To: mechanical design
Subject: kick-off, single-port QSFP+ cage

Our network-switch customers need a press-fit cage for one QSFP+ module. It mounts behind the bezel and carries its own heat sink. The cage guides the module into a separate connector, latches it, shields it and cools it. Modules are swapped by hand with the switch running.

Volume is 300,000 a year. This is a cheap product and price decides orders.

**Fixed interfaces**
- Module to SFF-8436: 18.35 x 8.5 mm. Its latch shoulders sit 30 mm ahead of the connector's pegs, and its stop face 29.9 mm behind those shoulders.
- Board: SFF-8436 footprint, twelve plated holes of 1.05 ±0.05 mm, side rows 19 mm apart, board at least 1.44 mm thick. The cage goes on after the connector is soldered, and is not soldered itself.
- Connector: 18.2 mm wide, 12.8 deep, 5.35 high.
- Bezel gasket: flat face 42.8 mm ahead of the pegs. It needs a closed metal ring to press on. The board ends 3 mm behind that face; ahead of its edge, 1.5 mm is free below the board's top.
- Light pipe: two 2.1 mm rear holes, 11.3 mm apart, and a 3 x 2 mm opening in each side.

**Targets**
- Without the connector, insertion takes at most 40 N and withdrawal 30 N.
- The latched module holds against a 125 N pull, and the stop takes a 60 N push.
- The cage resists 100 N lifting it off the board.
- No break in the electrical contact round the module at the mouth is longer than 3 mm.
- A 3.5 W module runs at most 35 K above the air. Air moves front to back at about 2 m/s, but swirls behind the bezel.
- Service is from -40 to +85 °C.
- At most 25 mm wide, 16 mm above the board with a module in, 15 mm behind the pegs, and 15 g.
- The heat sink can be replaced with the cage on the board.

We run machining, moulding, wire forming, presses and assembly lines. Suppliers cover castings, extrusions, turned parts, elastomers and plating.

## Design

**What the footprint leaves for a wall**

The pin rows stand 19 mm apart and the module is 18.35 wide. A wall centred on its row can be at most 0.65 thick before it touches the module, with no play at all. That rules out a cast body, and cast zinc would not give me spring latches either. I fold the cage from 0.25 strip. Its walls are then 18.75 apart inside, and the pins are simply the walls' own lower edges.

The port is 8.8 high. A separate floor would need two seams, so I fold the floor in from one side wall and lock it to the other with four staked dovetails. The rear wall folds down from the roof, and its two ears lock over lanced tabs. The floor starts 17 mm from the rear wall, which leaves the connector open from below.

**Latch, stop and pins from one strip**

The latches set the material. Each is a tongue 2 wide, rooted toward the mouth and leaning in 12 degrees, so its tip stands 0.85 into the path of a centred module. A 125 N pull puts 125/2/cos 12° = 64 N along each tongue, or 128 MPa over 2 x 0.25. As a strut 5.2 long with pinned ends it buckles at π² x 125,000 x 0.0026/5.2² = about 120 N. The wall's own give will lower that somewhat.

Bending is harder on it. I estimate 3.5 N to push a tongue aside, since the wall round its root flexes too. That gives 3.5 x 5.1/0.0208 = about 860 MPa at the root. A flat strip bends through completely at 1.5 times its yield. Soft nickel silver at 350 MPa would therefore fold for good at 525, while hard-rolled strip at 600 lasts to 900. I specify the hard temper, if the supplier confirms that it takes folds of 0.2 inside radius. A centred module sets the tongue by perhaps 0.07 at first, but one against the tongue's own side pushes it 0.15 further. By the same sum that is about 1,010 MPa, past the 900, so the tongue must be longer. Its set, its buckling load and the fatigue of repeated swaps must then be worked out. Nickel silver also needs no plating.

The stop is a tab 10 wide hanging 1.4 from the roof. When it flexes, the load moves up to the module's top edge, 0.43 below the middle of the roof sheet. The stress is 60 x 0.43/0.104 = about 250 MPa.

A solid pin cannot follow holes that run from 1.00 to 1.10. Each pin gets a needle eye 1.9 long between legs 0.3 wide. Its belly is 1.2 wide, or 1.23 across the corners, so it is 0.13 to 0.23 tight over that range. Shoulders 2.6 wide set the height.

**Eighteen contacts that survive being pressed flat**

Fingers lanced from the cage wall would be cheapest. A bow of radius 5 pressed flat sees E x t/2R, which at 0.25 thick is over 3,000 MPa. So I use separate strips of 0.05 phosphor bronze, where the same bow sees 110,000 x 0.05/10 = 550 MPa and needs a temper yielding above that. Six-finger strips hook over the roof and floor edges and three-finger strips over the sides, all in notches 0.15 deep that leave the hooks flush.

The fingers stand 0.42 off the wall. With the module hard against one side, the gap opposite is at most 0.35, so that row still presses by a nominal 0.07. The price is play: over the hooks the module has 0.3 in width but only 0.2 in height.

**A closed face for the gasket**

Turning the cage's edges outward would leave open corners and nothing to hold the strips. A separate cast zinc flange, 22 x 13.2 x 2, closes the ring and traps the hooks. Centred on the port it would reach 1.55 below the board's top, so I raise it 0.4 and it reaches 1.15.

Four barbs snap into windows, one in each side and two in the roof. They go 0.225 into the 0.25 wall, so nothing enters the port. Recesses through the lip let the die form the barbs' holding faces without slides. The gasket ring stays closed, but is only about 1.1 wide beside the side recesses.

**A sink that follows the module**

A fixed sink would need a soft pad to bridge the module's vertical play, and every swap would scrape it. I let the sink ride instead. Its boss hangs 0.75 into the port through a window in the roof, and 30 degree ramps let the module lift it by 0.45 when the module lies on the floor. The travel is 0.81, so even a module against the roof, which needs 0.75, does not jam.

Copper would weigh 1.86 cm³ x 8.9 = 16.5 g, over the whole product's limit. Aluminium 6063 weighs 5 g. Straight fins have more area, but they depend on air along the port, and this air swirls. I cut the fins into 72 pins, 2.55 high above the base. With the base that makes 900 + 855 = 1,755 mm². At about 60 W/m²K this is roughly 10 K/W, or 35 K from the sink alone. The walls, the board and the module's nose must carry the rest, and I expect 20 to 30 K in total.

One clip of 0.25 stainless 301 presses the sink down with two bars, lying in grooves between the groups of pins. The grooves hold the sink lengthwise once it has lifted. I estimate 5 N with the port empty, and 13 N and 680 MPa in the bars with a module on the floor. Full-hard strip, yielding at about 965, carries that. A module held up against the roof bends the bars further, to some 18 N and about 940 MPa. That is too close, so the bars need a harder temper or a softer shape before they are tested. Four windows catch on lances in the side walls, and four opposed lances stop the rails from being pushed too low. A blade behind each flared tab frees a rail.

**Making 300,000**

Cage, strips and clip come from progressive dies. Our die folds everything that crosses a bend line, so a floor cannot fold past a standing pin. I shear the floor across at three pins, and each shear ends in a dovetail that ties the neighbouring leaves. That costs some stiffness. The strips are tinned over nickel and the clip is passivated.

The flange is hot-chamber die cast with 1.5 degrees of draft, then tumbled and plated with copper, nickel and tin. The sink is extruded with its fins, sawn, cross-cut with 2 mm gaps, milled on the boss last and nickel plated. No piece is a catalogue part.

**Assembly**

1. Take the cage from its die, folded and staked.
2. Hook the four strips over the mouth.
3. Push on the flange, with an estimated 80 N, until its barbs snap in. The side walls may keep about 0.04 of the squeeze.
4. Lay the sink in the window.
5. Press the clip down until four windows latch.

The customer then presses the cage in over the soldered connector.

**Check against the brief**

- Module, footprint, connector, bezel and light-pipe positions: met, with latch tips 30 and gasket face 42.8 ahead of the pegs, and rear holes 11.3 apart. The board's 1.44 minimum covers the pins' bellies, which end 1.1 down.
- Insertion, 40 N: to be tested. With friction at 0.3, fingers, latches, sink ramp and floor drag add up to about 30 N if all peak together.
- Withdrawal, 30 N: to be tested; about 14 N by the same sum.
- 125 N pull: to be tested; 64 N on a tongue that should collapse near 110, and at less once it is longer.
- 60 N push: met by calculation, 250 MPa against 600.
- 100 N lift: to be tested. I expect about 140 N, but the pin legs yield and keep only some 0.02 of spring.
- Contact breaks, 3 mm: nominally 0.45 between fingers and 1.3 round the corners, but not shown with tolerances. If they use up the 0.07, the bows must be higher. A lifted sink does open a slit round the roof window, behind the fingers; its leakage is still to be measured, and may call for a contact strip there.
- 35 K: to be tested, once the dry joint under the boss is added to the sum. The height limit leaves almost 1.5 for taller pins.
- -40 to +85 °C: to be tested; every piece is metal.
- Width 22, rear 12.9 behind the pegs, and mass about 12 g: met.
- Height: met; 13.7 empty and 14.5 at the top of the sink's travel.
- Sink replaceable on the board: met.
- Price: not costed.

design.py (build123d, millimetres) builds the pieces and their assembly, and ends with product, the parts list, where each made piece names the folder of its shop programs. Its other words: bodies: what moves as one, the first standing still; joins: how the copies of a body hold; joints: a tree, each at 0 in the pose drawn; flexible: thin and springy; stops: copies that meet at the end of a range; order: each copy with the way it comes from, and how far; show: about six seconds of the product at work; stands: false if it is held, hung or bolted down; mounted: what a wall, door or bench holds; bends: pressed aside as the other moves; part_of: the larger machine; limbs: a latch, tab or flap that bends as part of its piece; yearly: how many are made in a year; spec: the ratings, loads, sizes and flows of such a product; tolerances: datums, sizes and fits that matter, by piece.

FILE: design.py
"""Single-port QSFP+ press-fit cage, behind-bezel type, with a riding heat sink.

x runs across the port, y up from the host board, z from the rear wall to the mouth.
"""
from math import atan2, copysign, cos, degrees, radians, sin, sqrt, tan

from build123d import *


# Cage: the port takes a QSFP+ module of 18.35 x 8.5 (SFF-8436). It is 8.8 high, and 18.65 wide over the springs' hooks;
# the walls themselves stand on the footprint's rows, 19 apart.
T, FOLD_R, REAR_R, CORNER_R = 0.25, 0.2, 0.35, 0.2
PORT_W, PORT_H, ROOF_Y, MODULE_W, MODULE_H = 18.75, 8.8, 9.7, 18.35, 8.5
FRONT_Z, WALL_END, FLOOR_END, EDGE_Y = 54.95, 0.7, 17, 1.2
LAP = 0.025  # play between sheets that lie on each other
WALL_X, FLOOR_Y = PORT_W / 2 + T, ROOF_Y - PORT_H - 2 * T
PORT_Y = (ROOF_Y + FLOOR_Y) / 2
FOLD_X, FOLD_TOP, FOLD_LOW = PORT_W / 2 - FOLD_R, ROOF_Y - T - FOLD_R, FLOOR_Y + T + FOLD_R

# Pins: SFF-8436 footprint, twelve plated holes of 1.05, placed from the line of the connector's pegs
PEG_Z, PIN_PITCH, PIN_NEAR, PIN_FAR = 12.9, 9, 3.1, 7.6
PINS = {1: [PEG_Z - PIN_FAR] + [PEG_Z + PIN_NEAR + n * PIN_PITCH for n in range(4)],
        -1: [PEG_Z - PIN_NEAR] + [PEG_Z + PIN_FAR + n * PIN_PITCH for n in range(4)]}
REAR_PINS = (-5, 2.2)
PIN_W, PIN_L = 0.9, 2.05
BELLY_W, BELLY_L, BELLY_Y, TIP_W = 1.2, 0.5, 0.85, 0.7  # 0.18 tight across its corners, with a lead-in
EYE_L, EYE_END, LEG = 1.9, 0.25, 0.3  # the needle eye, whose two legs give in the hole
SHOULDER_W, SHOULDER_R = 2.6, 0.3
NOTCH_W, NOTCH_X = 4, 4.5

# The floor is folded from the near wall, and staked on four dovetails of the far wall
DOVETAIL_X, DOVETAIL_FLARE, SEAM_GAP = -5.5, 0.5, 0.04
# it is sheared across at three pins, as the die folds no flange past a standing pin
SHEARS, SHEAR_W = PINS[1][2:], 0.02
FLOOR_HOLE_X, FLOOR_HOLE = -7.6, (2.2, 2)

# Module latches and stop (SFF-8436); the wall round a tongue's root flexes with it, and takes a third of its travel
LATCH_Y, LATCH_W, LATCH_TIP, LATCH_ROOT, LATCH_ANGLE, LATCH_R = 6.1, 2, 42.9, 48, 12, 1
SLOT, SLOT_END = 0.4, 42.3
LATCH_CLEAR = LATCH_ANGLE - degrees(atan2((PORT_W - MODULE_W) / 2, LATCH_ROOT - LATCH_TIP))  # it then clears the module
LATCH_L = (LATCH_ROOT - LATCH_TIP - (LATCH_R + T) * sin(radians(LATCH_ANGLE))) / cos(radians(LATCH_ANGLE))
STOP_W, STOP_DROP, LATCH_TO_STOP, RELIEF = 10, 1.4, 29.9, 0.5
STOP_Z = LATCH_TIP - LATCH_TO_STOP
STOP_ROOT = STOP_Z - T - FOLD_R

# Rear wall, its ears and their lanced locks, and the holes for a light pipe
REAR_FOLD_W, REAR_LOW, REAR_TOP = 18, 1, 8.6
EAR_X, EAR_LOW_Z, EAR_Z, EAR_W, EAR_R = WALL_X + LAP, 1.7, 4.7, 2.9, 0.5
LOCK_Y, LOCK_Z, LOCK_W, LOCK_L, LOCK_RISE, LOCK_PLAY = 3.2, 3.3, 1, 1.2, 18, 0.2
PIPE_D, PIPE_X, PIPE_Y, OVAL = 2.1, 5.65, 7.65, (3, 2)
OVAL_Y = 7.75

# Heat sink
SINK_Z, SINK_W, SINK_L, BASE_H, LEDGE_H, SINK_H = 28.25, 18.7, 45.7, 1.45, 2, 4
ROW_T, ROW_PITCH, GROUP_PITCH = 1.25, 3.25, 16
ROWS = [group * GROUP_PITCH + (n - 1.5) * ROW_PITCH for group in (-1, 0, 1) for n in range(4)]
FIN_T, FIN_PITCH, FINS = 1.2, 3, 6  # count of columns
BOSS_W, BOSS_L, BOSS_H, RAMP, BOSS_PLAY = 13.7, 29.9, 1, 30, 0.15
GROOVE_W, GROOVE_H = 2.5, 0.65  # grooves for the clip
MODULE_LIFT = BOSS_H - T - (PORT_H - MODULE_H)  # by a module that lies on the floor

# Clip, and the lances on the cage that catch and stop it
CLIP_T, CLIP_R, RAIL_L, RAIL_LOW, RAIL_TOP, KNEE_Y = 0.25, 1, 25.8, 5.8, 9.35, 10.45
BAR_W, BARS = 2.1, (-GROUP_PITCH / 2, GROUP_PITCH / 2)
PAD_W, PRELOAD = 2.5, 0.15  # the flat where a bar presses on the sink, and how far the sink bends it
TOE_IN = 2  # degrees by which the rails close when the clip is off
GUIDE_W, GUIDE_Z = 3.5, 4.25
GUIDE_TOP = 10.4
RELEASE_W, RELEASE_Y, RELEASE_L, RELEASE_FLARE = 4, 8, 1.1, 20  # a blade behind this tab frees the rail
LIFT = KNEE_Y + sqrt(CLIP_R**2 - (SINK_W / 2 - EAR_X + CLIP_R)**2) - ROOF_Y - GROOVE_H  # the sink then meets the bars' knees
CATCHES, CATCH_Y, CLIP_STOP_Y, CATCH_HOLE = (-10.25, 10.25), 6.9, 5.6, (1.5, 3)
CATCH_W, CATCH_L, CATCH_H = 2.5, 1.2, 0.35  # open at their ends, as no louvre tool forms so low a hood

# EMI springs, hooked over the cage's front edge
SPRING_T, FINGER_PITCH, FINGER_GAP, FINGER_ROOT = 0.05, 2.9, 0.45, 0.4
LONG_W, SHORT_W, OUTER_LEG, HOOK_R = 17, 7.9, 3.2, 0.1
HOOK_Z, HOOK_PLAY = FRONT_Z - HOOK_R - SPRING_T, 0.05  # each hook lies in a notch of that edge
PINCH, HOOK_FREE = 0.8, 3  # degrees by which the outer leg closes on the wall, and further when it is off
LEG_WAY = Vector(0, 1).rotate(Axis.Z, PINCH)
BOW_R, BOW_START, BOW_RISE, BOW_FALL, BOW_FLAT = 5, 3, 15, 19, 0.1
# (straight, bend angle, inside radius) from the outer leg over the hook to the finger's tip
SPRING_STEPS = [(OUTER_LEG, -90 - PINCH, HOOK_R), (T - 2 * HOOK_R, BOW_START - 90, HOOK_R),
                (BOW_FLAT, BOW_RISE - BOW_START, BOW_R), (BOW_FLAT, -BOW_RISE - BOW_FALL, BOW_R), (BOW_FLAT, 0, 0)]

# Flange: its front face presses the gasket on the host's bezel, and its lip seats on the cage's four corners
FLANGE_W, FLANGE_H, FLANGE_T, FLANGE_R, FLANGE_UP, FLANGE_Z = 22, 13.2, 2, 1.5, 0.4, 53.7
SOCKET_PLAY, SOCKET_D, MOUTH_PLAY, MOUTH_R, DRAFT = 0.1, FRONT_Z - FLANGE_Z, 0.03, 0.5, 1.5
SOCKET_R = 0.85  # its corners centre it on the cage's folds, with play, as a squeeze there would buckle the roof
LUG_W, LUG_H, LUG_SLOPE, ROOF_LUGS = 2.5, 1.1, 15, (-1.5 * FINGER_PITCH, 1.5 * FINGER_PITCH)
LUG_IN, LUG_OUT = -0.32, WALL_X - T / 2 - FLANGE_W / 2  # from the middle of the cage's wall
BARB_W, BARB_LAND, BARB_HOLE = 1.9, 0.15, (2.2, 1.15)  # cast barbs snap into the cage
BARB_TIP, BARB_PLAY = 0.1, 0.2  # past the wall's middle, and the room ahead of a barb when the lip is seated
BARB_HOLE_Z = FLANGE_Z + BARB_PLAY - BARB_HOLE[1] / 2
SHUT_OFF = 4  # taper of a recess's ends

# The middle of each wall, seen from the port's axis; local y points into the port
AT_ROOF, AT_FLOOR = Location((0, (PORT_H + T) / 2), 180), Location((0, -(PORT_H + T) / 2), 0)
AT_SIDES = [Location((side * (PORT_W + T) / 2, 0), side * 90) for side in (1, -1)]
AT_LUGS = AT_SIDES + [AT_ROOF * Pos(x, 0) for x in ROOF_LUGS]


def bent_strip(start, heading, steps, thickness):
    """Section of a strip whose middle runs from start through (straight, bend angle, inside radius) steps."""
    with BuildSketch() as section:
        with BuildLine():
            ends = []
            for skin in (-thickness / 2, thickness / 2):
                way = Vector(1, 0).rotate(Axis.Z, heading)
                first = point = Vector(start) + way.rotate(Axis.Z, 90) * skin
                for straight, angle, radius in steps:
                    if straight:
                        point = Line(point, point + way * straight) @ 1
                    if angle:
                        arc = JernArc(point, way, radius + thickness / 2 - skin * copysign(1, angle), angle)
                        point, way = arc @ 1, arc % 1
                ends.append((first, point))
            for pair in zip(*ends):
                Line(*pair)
        make_face()
    return section.sketch


def patch(u0, u1, v0, v1, radius=0, mode=Mode.ADD):
    """A rectangle between two pairs of sizes, in the open sketch."""
    with Locations(((u0 + u1) / 2, (v0 + v1) / 2)):
        if radius:
            RectangleRounded(abs(u1 - u0), abs(v1 - v0), radius, mode=mode)
        else:
            Rectangle(abs(u1 - u0), abs(v1 - v0), mode=mode)


def spans(side):
    """The stretches of a wall's lower edge between its pins."""
    pins = PINS[side][1:]
    return list(zip([z + NOTCH_W / 2 for z in pins], [z - NOTCH_W / 2 for z in pins[1:]] + [FRONT_Z]))


DOVETAILS = spans(-1)


def hook_notch(middle, width):
    """The notch in a wall's front edge that places an EMI spring, in the open sketch."""
    patch(middle - width / 2 - HOOK_PLAY, middle + width / 2 + HOOK_PLAY, HOOK_Z, FRONT_Z, mode=Mode.SUBTRACT)


def pin_sketch():
    """A compliant pin on its shoulder, pointing to -x from the board's face."""
    def outline(start, start_w, belly_w, end, end_w):
        flank = [(start, start_w), (BELLY_L / 2 - BELLY_Y, belly_w), (-BELLY_L / 2 - BELLY_Y, belly_w), (end, end_w)]
        return [(x, w / 2) for x, w in flank] + [(x, -w / 2) for x, w in reversed(flank)]

    with BuildSketch() as eye:
        Polygon(*outline(LEG - PIN_L + EYE_L, EYE_END, BELLY_W - 2 * LEG, LEG - PIN_L, EYE_END), align=None)
        fillet(eye.vertices(), CORNER_R / 2)
    with BuildSketch() as pin:
        patch(0, 2 * EDGE_Y, -SHOULDER_W / 2, SHOULDER_W / 2, SHOULDER_R)
        Polygon(*outline(0, PIN_W, BELLY_W, -PIN_L, TIP_W), align=None)
        add(eye.sketch, mode=Mode.SUBTRACT)
    return pin.sketch


def wall_sketch(side):
    """A side wall in y and z, without its latch tongue."""
    pin = pin_sketch()
    with BuildSketch() as wall:
        patch(EDGE_Y, FOLD_TOP, WALL_END, FRONT_Z)
        for span in spans(side):
            patch(FOLD_LOW, EDGE_Y, *span)
        with Locations([(0, z) for z in PINS[side]]):
            add(pin)
        fillet(wall.vertices().filter_by(lambda v: abs(v.X - EDGE_Y) < 0.01), CORNER_R)
        patch(LATCH_Y - LATCH_W / 2 - SLOT, LATCH_Y + LATCH_W / 2 + SLOT, SLOT_END, LATCH_ROOT, mode=Mode.SUBTRACT)
        fillet(wall.vertices().filter_by(lambda v: abs(v.Y - SLOT_END) < 0.01), CORNER_R)
        with Locations((LATCH_Y, LATCH_ROOT)), GridLocations(LATCH_W + SLOT, 0, 2, 1):
            SlotOverall(2 * SLOT, SLOT, rotation=90, mode=Mode.SUBTRACT)
        with Locations((OVAL_Y, PEG_Z)):
            SlotOverall(*OVAL, rotation=90, mode=Mode.SUBTRACT)
        with Locations((PORT_Y, BARB_HOLE_Z)):
            RectangleRounded(*BARB_HOLE, T / 2, mode=Mode.SUBTRACT)
        hook_notch(PORT_Y, SHORT_W)
    return wall.sketch


def roof_sketch():
    """The roof in x and z."""
    half_w, half_l = BOSS_W / 2 + BOSS_PLAY, BOSS_L / 2 + BOSS_PLAY  # the window for the sink's boss
    with BuildSketch() as roof:
        patch(-FOLD_X, FOLD_X, WALL_END, FRONT_Z)
        patch(-REAR_FOLD_W / 2, REAR_FOLD_W / 2, REAR_R + T, WALL_END)
        patch(-half_w, half_w, SINK_Z - half_l, SINK_Z + half_l, CORNER_R, Mode.SUBTRACT)
        patch(-STOP_W / 2 - RELIEF, STOP_W / 2 + RELIEF, STOP_ROOT - RELIEF, SINK_Z, CORNER_R, Mode.SUBTRACT)
        patch(-STOP_W / 2, STOP_W / 2, STOP_ROOT - RELIEF, STOP_ROOT)
        with Locations([(x, BARB_HOLE_Z) for x in ROOF_LUGS]):
            RectangleRounded(*BARB_HOLE, T / 2, mode=Mode.SUBTRACT)
        hook_notch(0, LONG_W)
    return roof.sketch


def dovetail_sketch():
    """The far wall's tabs in x and z, as they lie in the floor."""
    with BuildSketch() as tabs:
        for z0, z1 in DOVETAILS:
            neck = -FOLD_X + 2 * T
            Polygon((-FOLD_X, z0), (neck, z0), (DOVETAIL_X, z0 - DOVETAIL_FLARE), (DOVETAIL_X, z1 + DOVETAIL_FLARE),
                    (neck, z1), (-FOLD_X, z1), align=None)
        fillet(tabs.vertices().group_by(Axis.X)[-1], CORNER_R)
        patch(-FOLD_X, 0, FRONT_Z, FRONT_Z + 2 * DOVETAIL_FLARE, mode=Mode.SUBTRACT)
    return tabs.sketch


def floor_sketch():
    """The floor in x and z; it is notched at the near pins, and ends ahead of the connector."""
    tabs = dovetail_sketch()
    with BuildSketch() as floor:
        patch(-PORT_W / 2 + SEAM_GAP, FOLD_X, FLOOR_END, FRONT_Z)
        for z in PINS[1][1:]:
            patch(NOTCH_X, WALL_X, z - NOTCH_W / 2, z + NOTCH_W / 2, CORNER_R, Mode.SUBTRACT)
        for z0, z1 in DOVETAILS:
            patch(-WALL_X, -FOLD_X, z0 - SEAM_GAP, z1 + SEAM_GAP, mode=Mode.SUBTRACT)
        offset(tabs, SEAM_GAP, mode=Mode.SUBTRACT)
        hook_notch(0, LONG_W)
    return floor.sketch


def seam_sketch():
    """The dovetails, with the window in the third."""
    tabs = dovetail_sketch()
    with BuildSketch() as seam:
        add(tabs)
        with Locations((FLOOR_HOLE_X, sum(DOVETAILS[2]) / 2)):
            RectangleRounded(*FLOOR_HOLE, CORNER_R, mode=Mode.SUBTRACT)
        hook_notch(0, LONG_W)
    return seam.sketch


def rear_sketch():
    """The rear wall in x and y."""
    pin = pin_sketch()
    with BuildSketch() as rear:
        patch(REAR_R - EAR_X, EAR_X - REAR_R, REAR_LOW, REAR_TOP)
        patch(-REAR_FOLD_W / 2, REAR_FOLD_W / 2, REAR_TOP, ROOF_Y - T - REAR_R)
        with Locations([(x, 0) for x in REAR_PINS]):
            add(pin, rotation=90)
        fillet(rear.vertices().filter_by(lambda v: abs(v.Y - REAR_LOW) < 0.01 and abs(v.X) < FOLD_X), SHOULDER_R)
        with Locations((-PIPE_X, PIPE_Y), (PIPE_X, PIPE_Y)):
            Circle(PIPE_D / 2, mode=Mode.SUBTRACT)
    return rear.sketch


def ear_sketch():
    """An ear of the rear wall in y and z; its window drops over the lock."""
    with BuildSketch() as ear:
        patch(REAR_LOW, REAR_TOP, REAR_R + T, EAR_LOW_Z)
        patch(LOCK_Y - EAR_W / 2, LOCK_Y + EAR_W / 2, EAR_LOW_Z, EAR_Z)
        fillet(ear.vertices().group_by(Axis.Y)[-1], EAR_R)
        fillet(ear.vertices().group_by(Axis.Y)[1], CORNER_R)
        with Locations((LOCK_Y, LOCK_Z)):
            RectangleRounded(LOCK_W + 2 * LOCK_PLAY, LOCK_L + 2 * LOCK_PLAY, T / 2, mode=Mode.SUBTRACT)
    return ear.sketch


def catch():
    """A lance whose end lies at y = 0; from its root at +y it steps out of the wall's middle toward +x."""
    ramp = (CATCH_H - 2 * T * (1 - cos(radians(45)))) / sin(radians(45))
    land = CATCH_L - CATCH_H - T * tan(radians(45 / 2))
    steps = [(land, 45, T / 2), (ramp, -45, T / 2)]
    return extrude(bent_strip((CATCH_H, 0), 90, steps, T), CATCH_W / 2, both=True)


def make_cage():
    lance, floor = catch(), floor_sketch() - [Pos(0, z) * Rectangle(PORT_W, SHEAR_W) for z in SHEARS]
    with BuildPart() as cage:
        # roof, and the stop tab that hangs from it
        extrude(Plane.XZ.offset(-ROOF_Y) * roof_sketch(), T, dir=(0, -1, 0))
        stop = bent_strip((ROOF_Y - T / 2, STOP_ROOT), 90, [(0, 90, FOLD_R), (STOP_DROP - FOLD_R, 0, 0)], T)
        extrude(Plane.YZ * stop, STOP_W / 2, both=True)

        # side walls, folded down from the roof
        for side in (1, -1):
            fold = bent_strip((side * (WALL_X - T / 2), FOLD_TOP), 90, [(0, side * 90, FOLD_R)], T)
            extrude(Plane.XY.offset(WALL_END) * fold, FRONT_Z - WALL_END, dir=(0, 0, 1))
            extrude(Plane.YZ.offset(side * PORT_W / 2) * wall_sketch(side), T, dir=(side, 0, 0))

        # floor, folded in from the near wall, and dovetails from the far wall
        for side, sketch in ((1, floor), (-1, seam_sketch())):
            fold = bent_strip((side * (WALL_X - T / 2), FOLD_LOW), -90, [(0, -side * 90, FOLD_R)], T)
            for z0, z1 in spans(side):
                extrude(Plane.XY.offset(z0) * fold, z1 - z0, dir=(0, 0, 1))
            extrude(Plane.XZ.offset(-FLOOR_Y) * sketch, T, dir=(0, 1, 0))

        # rear wall, folded down from the roof, and its ears
        fold = bent_strip((ROOF_Y - T / 2, REAR_R + T), -90, [(0, -90, REAR_R)], T)
        extrude(Plane.YZ * fold, REAR_FOLD_W / 2, both=True)
        extrude(rear_sketch(), T, dir=(0, 0, 1))
        for side in (1, -1):
            fold = bent_strip((side * (EAR_X + T / 2), REAR_R + T), -90, [(0, -side * 90, REAR_R)], T)
            extrude(Plane.XZ.offset(-REAR_LOW) * fold, REAR_TOP - REAR_LOW, dir=(0, 1, 0))
            extrude(Plane.YZ.offset(side * EAR_X) * ear_sketch(), T, dir=(side, 0, 0))

        for side in (1, -1):
            middle = side * (WALL_X - T / 2)
            # latch tongue, bent into the port
            tongue = bent_strip((middle, LATCH_ROOT), -90, [(0, -side * LATCH_ANGLE, LATCH_R), (LATCH_L, 0, 0)], T)
            extrude(Plane.XZ.offset(-LATCH_Y) * tongue, LATCH_W / 2, both=True)
            # lanced lock for the ear
            with Locations((middle, LOCK_Y, LOCK_Z)):
                Box(T, LOCK_W, LOCK_L, mode=Mode.SUBTRACT)
            lock = bent_strip((middle, LOCK_Z - LOCK_L / 2), 90, [(0, -side * LOCK_RISE, T / 2), (LOCK_L - T / 2, 0, 0)], T)
            extrude(Plane.XZ.offset(-LOCK_Y) * lock, LOCK_W / 2, both=True)
            # catches for the clip, and stops that face them
            with Locations([Plane((middle, y, SINK_Z + z), x_dir=(side, 0, 0), z_dir=(0, 0, side * way))
                            for z in CATCHES for y, way in ((CATCH_Y, 1), (CLIP_STOP_Y, -1))]):
                Box(T, CATCH_L, CATCH_W, align=(Align.CENTER, Align.MIN, Align.CENTER), mode=Mode.SUBTRACT)
                add(lance)
    return cage.part


def make_spring(width, fingers, holes):
    """An EMI strip that hooks over a wall's front edge, at the origin; its fingers bow toward +y."""
    section = bent_strip(Vector(-(T + SPRING_T) / 2, 0) - LEG_WAY * OUTER_LEG, 90 + PINCH, SPRING_STEPS, SPRING_T)
    with BuildPart() as spring:
        extrude(Plane.YZ * section, width / 2, both=True)
        with BuildSketch(Plane.XZ):
            with Locations((0, -FINGER_ROOT - OUTER_LEG)), GridLocations(FINGER_PITCH, 0, fingers - 1, 1):
                SlotOverall(2 * OUTER_LEG, FINGER_GAP, rotation=90)
        extrude(amount=-1, mode=Mode.SUBTRACT)
        with BuildSketch(Plane.XZ):  # windows for the flange's barbs
            with Locations([(x, BARB_HOLE_Z - HOOK_Z) for x in holes]):
                RectangleRounded(*BARB_HOLE, T / 2)
        extrude(amount=1, mode=Mode.SUBTRACT)
    return spring.part


LONG_SPRING, SHORT_SPRING = (LONG_W, 6, ROOF_LUGS), (SHORT_W, 3, (0,))


def make_long_spring():
    return make_spring(*LONG_SPRING)


def make_short_spring():
    return make_spring(*SHORT_SPRING)


def socket():
    """The room in the flange's back that takes the cage and its springs."""
    grow = 2 * (T + SPRING_T + SOCKET_PLAY)
    with BuildPart() as room:
        with BuildSketch(Plane.XY.offset(SOCKET_D)):
            RectangleRounded(PORT_W + grow, PORT_H + grow, SOCKET_R)
        extrude(amount=-SOCKET_D, taper=-2 * DRAFT)
    return room.part


def recess():
    """A recess in the lip, through which the die reaches a barb's holding face."""
    flare = FLANGE_T * tan(radians(SHUT_OFF))
    with BuildPart() as way:
        with BuildSketch():
            patch(flare - LUG_W / 2, LUG_W / 2 - flare, LUG_IN, LUG_IN + LUG_W)
        with BuildSketch(Plane.XY.offset(FLANGE_T)):
            patch(-LUG_W / 2, LUG_W / 2, LUG_IN - FLANGE_T * tan(radians(DRAFT)), LUG_IN + LUG_W + flare)
        loft()
    return way.part


def lug():
    """A lug on the flange's back, with its barb."""
    lean, half = LUG_H * tan(radians(DRAFT)), LUG_W / 2 - LUG_H * tan(radians(LUG_SLOPE))
    with BuildPart() as post:
        with BuildSketch():
            patch(-LUG_W / 2, LUG_W / 2, LUG_OUT, LUG_IN)
        with BuildSketch(Plane.XY.offset(-LUG_H)):
            patch(-half, half, LUG_OUT + lean, LUG_IN - lean)
        loft()
        with BuildSketch(Plane.YZ):
            Polygon((LUG_IN - lean, -LUG_H), (BARB_TIP, -BARB_LAND), (BARB_TIP, 0), (LUG_IN - lean, 0), align=None)
        extrude(amount=BARB_W / 2, both=True)
    return post.part


def make_flange():
    """Its back face lies at z = 0, about the port's axis."""
    with BuildPart() as flange:
        with BuildSketch(), Locations((0, FLANGE_UP)):
            RectangleRounded(FLANGE_W, FLANGE_H, FLANGE_R)
        extrude(amount=FLANGE_T, taper=DRAFT)
        add(socket(), mode=Mode.SUBTRACT)
        with BuildSketch(Plane.XY.offset(SOCKET_D)):
            RectangleRounded(PORT_W + 2 * MOUTH_PLAY, PORT_H + 2 * MOUTH_PLAY, MOUTH_R)
        extrude(amount=FLANGE_T - SOCKET_D, taper=-2 * DRAFT, mode=Mode.SUBTRACT)
        for place in AT_LUGS:
            add(place * recess(), mode=Mode.SUBTRACT)
            add(place * lug())
    return flange.part

def sink_section():
    """The extruded section in x and y, from the face that lies on the roof."""
    with BuildSketch() as section:
        patch(-SINK_W / 2, SINK_W / 2, 0, LEDGE_H)
        patch(-BOSS_W / 2, BOSS_W / 2, -BOSS_H, 0)
        patch(-(FINS - 1) * FIN_PITCH / 2, (FINS - 1) * FIN_PITCH / 2, BASE_H, LEDGE_H, mode=Mode.SUBTRACT)
        with GridLocations(FIN_PITCH, 0, FINS, 1):
            patch(-FIN_T / 2, FIN_T / 2, 0, SINK_H)
    return section.sketch


def make_heat_sink():
    run = (BOSS_H - T) / tan(radians(RAMP))
    with BuildPart() as sink:
        extrude(sink_section(), SINK_L / 2, both=True)
        with BuildSketch(Plane.YZ):  # side view: base, rows of pins, ramped boss, grooves for the clip's bars
            patch(0, BASE_H, -SINK_L / 2, SINK_L / 2)
            for z in ROWS:
                patch(BASE_H, SINK_H, z - ROW_T / 2, z + ROW_T / 2)
            Polygon((0, BOSS_L / 2), (-T, BOSS_L / 2), (-BOSS_H, BOSS_L / 2 - run),
                    (-BOSS_H, run - BOSS_L / 2), (-T, -BOSS_L / 2), (0, -BOSS_L / 2), align=None)
            for z in BARS:
                patch(GROOVE_H, BASE_H, z - GROOVE_W / 2, z + GROOVE_W / 2, mode=Mode.SUBTRACT)
        extrude(amount=SINK_W / 2, both=True, mode=Mode.INTERSECT)
    return sink.part


def bar_steps():
    """A bar from rail to rail: over the knee, down a slope to the pad, and up again."""
    across = EAR_X - CLIP_R - PAD_W / 2
    up = ROOF_Y + GROOVE_H - PRELOAD + CLIP_T + CLIP_R - KNEE_Y
    radii = 2 * CLIP_R + CLIP_T
    slope = sqrt(across**2 + up**2 - radii**2)
    dip = degrees(atan2(radii, slope) - atan2(up, across))
    return [(0, -90 - dip, CLIP_R), (slope, dip, CLIP_R), (PAD_W, dip, CLIP_R), (slope, -90 - dip, CLIP_R)]


def rail_sketch():
    """A rail in y and z: legs of the bars, two guides for the sink, the gap for the release tab between them, two windows."""
    gap = GUIDE_Z - GUIDE_W / 2
    with BuildSketch() as rail:
        patch(RAIL_LOW, RAIL_TOP, -RAIL_L / 2, RAIL_L / 2)
        for z in BARS:
            patch(RAIL_TOP, KNEE_Y, z - BAR_W / 2, z + BAR_W / 2)
        for z in (-GUIDE_Z, GUIDE_Z):
            patch(RAIL_TOP, GUIDE_TOP, z - GUIDE_W / 2, z + GUIDE_W / 2)
        patch(RELEASE_Y, RAIL_TOP, -gap, gap, mode=Mode.SUBTRACT)
        fillet(rail.vertices().filter_by(lambda v: min(abs(v.X - KNEE_Y), abs(v.X - RELEASE_Y)) > 0.01), CORNER_R)
        relief = gap - RELEASE_W / 2
        with Locations((RELEASE_Y, 0)), GridLocations(0, RELEASE_W + relief, 1, 2):
            SlotOverall(1.5 * relief, relief, mode=Mode.SUBTRACT)
        with Locations([(CATCH_Y + CATCH_HOLE[0] / 2, z) for z in CATCHES]):
            RectangleRounded(*CATCH_HOLE, T / 2, mode=Mode.SUBTRACT)
    return rail.sketch


def make_clip():
    middle = -EAR_X - CLIP_T / 2
    with BuildPart() as clip:
        extrude(Plane.YZ.offset(-EAR_X) * rail_sketch(), CLIP_T, dir=(-1, 0, 0))
        tab = bent_strip((middle, RELEASE_Y), 90, [(0, RELEASE_FLARE, CLIP_R), (RELEASE_L, 0, 0)], CLIP_T)
        extrude(tab, RELEASE_W / 2, both=True)
        mirror(about=Plane.YZ)
        bar = bent_strip((middle, KNEE_Y), 90, bar_steps(), CLIP_T)
        for z in BARS:
            extrude(Plane.XY.offset(z) * bar, BAR_W / 2, both=True)
    return clip.part


if __name__ == "__main__":
    long_spring, short_spring = make_long_spring(), make_short_spring()
    mouth = Location((0, PORT_Y, HOOK_Z))
    assembly = Compound(children=[
        Location() * make_cage(),  # Cage-1
        *[mouth * wall * long_spring for wall in (AT_ROOF, AT_FLOOR)],  # Long EMI spring
        *[mouth * wall * short_spring for wall in AT_SIDES],  # Short EMI spring
        Location((0, PORT_Y, FLANGE_Z)) * make_flange(),  # Flange-1
        Location((0, ROOF_Y, SINK_Z)) * make_heat_sink(),  # Heat sink-1
        Location((0, 0, SINK_Z)) * make_clip(),  # Spring clip-1
    ])

SPRINGS = ["Long EMI spring-1", "Long EMI spring-2", "Short EMI spring-1", "Short EMI spring-2"]
LATCHES = {"near latch": 1, "far latch": -1}
LEAN = radians(LATCH_ANGLE)
TIP_X = WALL_X - T / 2 - (LATCH_R + T / 2) * (1 - cos(LEAN)) - LATCH_L * sin(LEAN)  # the middle of a tongue's tip
product = {
    "name": "QSFP+ press-fit cage with riding heat sink",
    "yearly": 300000,
    "part_of": "network switch",
    "stands": False,
    "mounted": ["Cage-1"],  # by its pins in the host's board
    "pieces": {
        "Cage": {"folder": "cage", "material": "nickel silver", "finish": "nickel silver"},
        "Long EMI spring": {"folder": "long_spring", "material": "phosphor bronze", "finish": "tin", "flexible": True},
        "Short EMI spring": {"folder": "short_spring", "material": "phosphor bronze", "finish": "tin", "flexible": True},
        "Flange": {"folder": "flange", "material": "zinc", "finish": "tin"},
        "Heat sink": {"folder": "heat_sink", "material": "aluminium 6063-T6", "finish": "nickel"},
        "Spring clip": {"folder": "clip", "material": "stainless spring steel 301", "finish": "stainless steel", "flexible": True},
    },
    "bodies": {"cage": ["Cage-1"], "sink": ["Heat sink-1"]},
    "joins": [["Flange-1", "Cage-1", "snap"], ["Spring clip-1", "Cage-1", "snap"],
              *[[spring, "Cage-1", "clamp"] for spring in SPRINGS]],  # each hook pinches its wall
    "joints": [{"name": "ride", "type": "slide", "on": "cage", "moves": "sink", "at": [0, ROOF_Y, SINK_Z], "axis": [0, 1, 0],
                "range": [0, LIFT]}],
    "stops": [{"joint": "ride", "at": 0, "between": ["Heat sink-1", "Cage-1"]},
              {"joint": "ride", "at": LIFT, "between": ["Heat sink-1", "Spring clip-1"]}],
    "bends": [["Spring clip-1", "Heat sink-1"]],
    "limbs": [{"name": name, "of": "Cage-1", "at": [side * (WALL_X - T / 2), LATCH_Y, LATCH_ROOT], "axis": [0, -side, 0],
               "range": [0, LATCH_ANGLE],  # until it lies flush in the wall
               "box": [[side * FOLD_X - LATCH_W, LATCH_Y - (LATCH_W + SLOT) / 2, LATCH_TIP - T],
                       [side * FOLD_X + LATCH_W, LATCH_Y + (LATCH_W + SLOT) / 2, LATCH_ROOT]]}
              for name, side in LATCHES.items()],
    "order": [
        {"put": ["Cage-1"]},
        {"put": SPRINGS, "from": [0, 0, 1], "travel": 6},
        {"put": ["Flange-1"], "from": [0, 0, 1], "travel": 5},
        {"put": ["Heat sink-1"], "from": [0, 1, 0], "travel": 5},
        {"put": ["Spring clip-1"], "from": [0, 1, 0], "travel": 10},
    ],
    "show": [
        {"move": dict.fromkeys(LATCHES, LATCH_CLEAR), "seconds": 1},
        {"move": {"ride": MODULE_LIFT}, "seconds": 1},
        {"move": dict.fromkeys(LATCHES, 0), "seconds": 1},
        {"move": dict.fromkeys(LATCHES, LATCH_CLEAR), "seconds": 1},
        {"move": {"ride": 0}, "seconds": 1},
        {"move": dict.fromkeys(LATCHES, 0), "seconds": 1},
    ],
    "tolerances": {"Heat sink": {"general": "ISO 2768-mK", "datums": [[(SINK_W + BOSS_W) / 4, 0, 0], [SINK_W / 2, GROOVE_H, 0]],
                                 "features": [{"at": [0, -BOSS_H, 0], "place": 0.05, "ra": 0.8}]}},
    "spec": {
        "mates": [["Cage-1", "QSFP cage"]],
        "air": {"in": [0, 0, 1], "watts": 3.5, "rise": 15, "m_s": 2},  # the host's air, through the pins and round the cage
        "celsius": [-40, 85],
        "size": [FLANGE_W, PIN_L + ROOF_Y + SINK_H, FLANGE_Z + FLANGE_T],
        "grams": 12,
        "loads": [
            # a pull of 125 N on the cable: shoulder and floor of the module's pocket push each tip along its tongue
            *[{"on": "Cage-1", "newtons": 125 / 2 / cos(LEAN), "way": [side * sin(LEAN), 0, cos(LEAN)],
               "at": [side * TIP_X, LATCH_Y, LATCH_TIP]} for side in (1, -1)],
            # a module pushed home with the whole rated 60 N, by the top edge of its stop face
            {"on": "Cage-1", "newtons": 60, "way": [0, 0, -1], "at": [0, FLOOR_Y + T + MODULE_H, STOP_Z]}],
    },
}
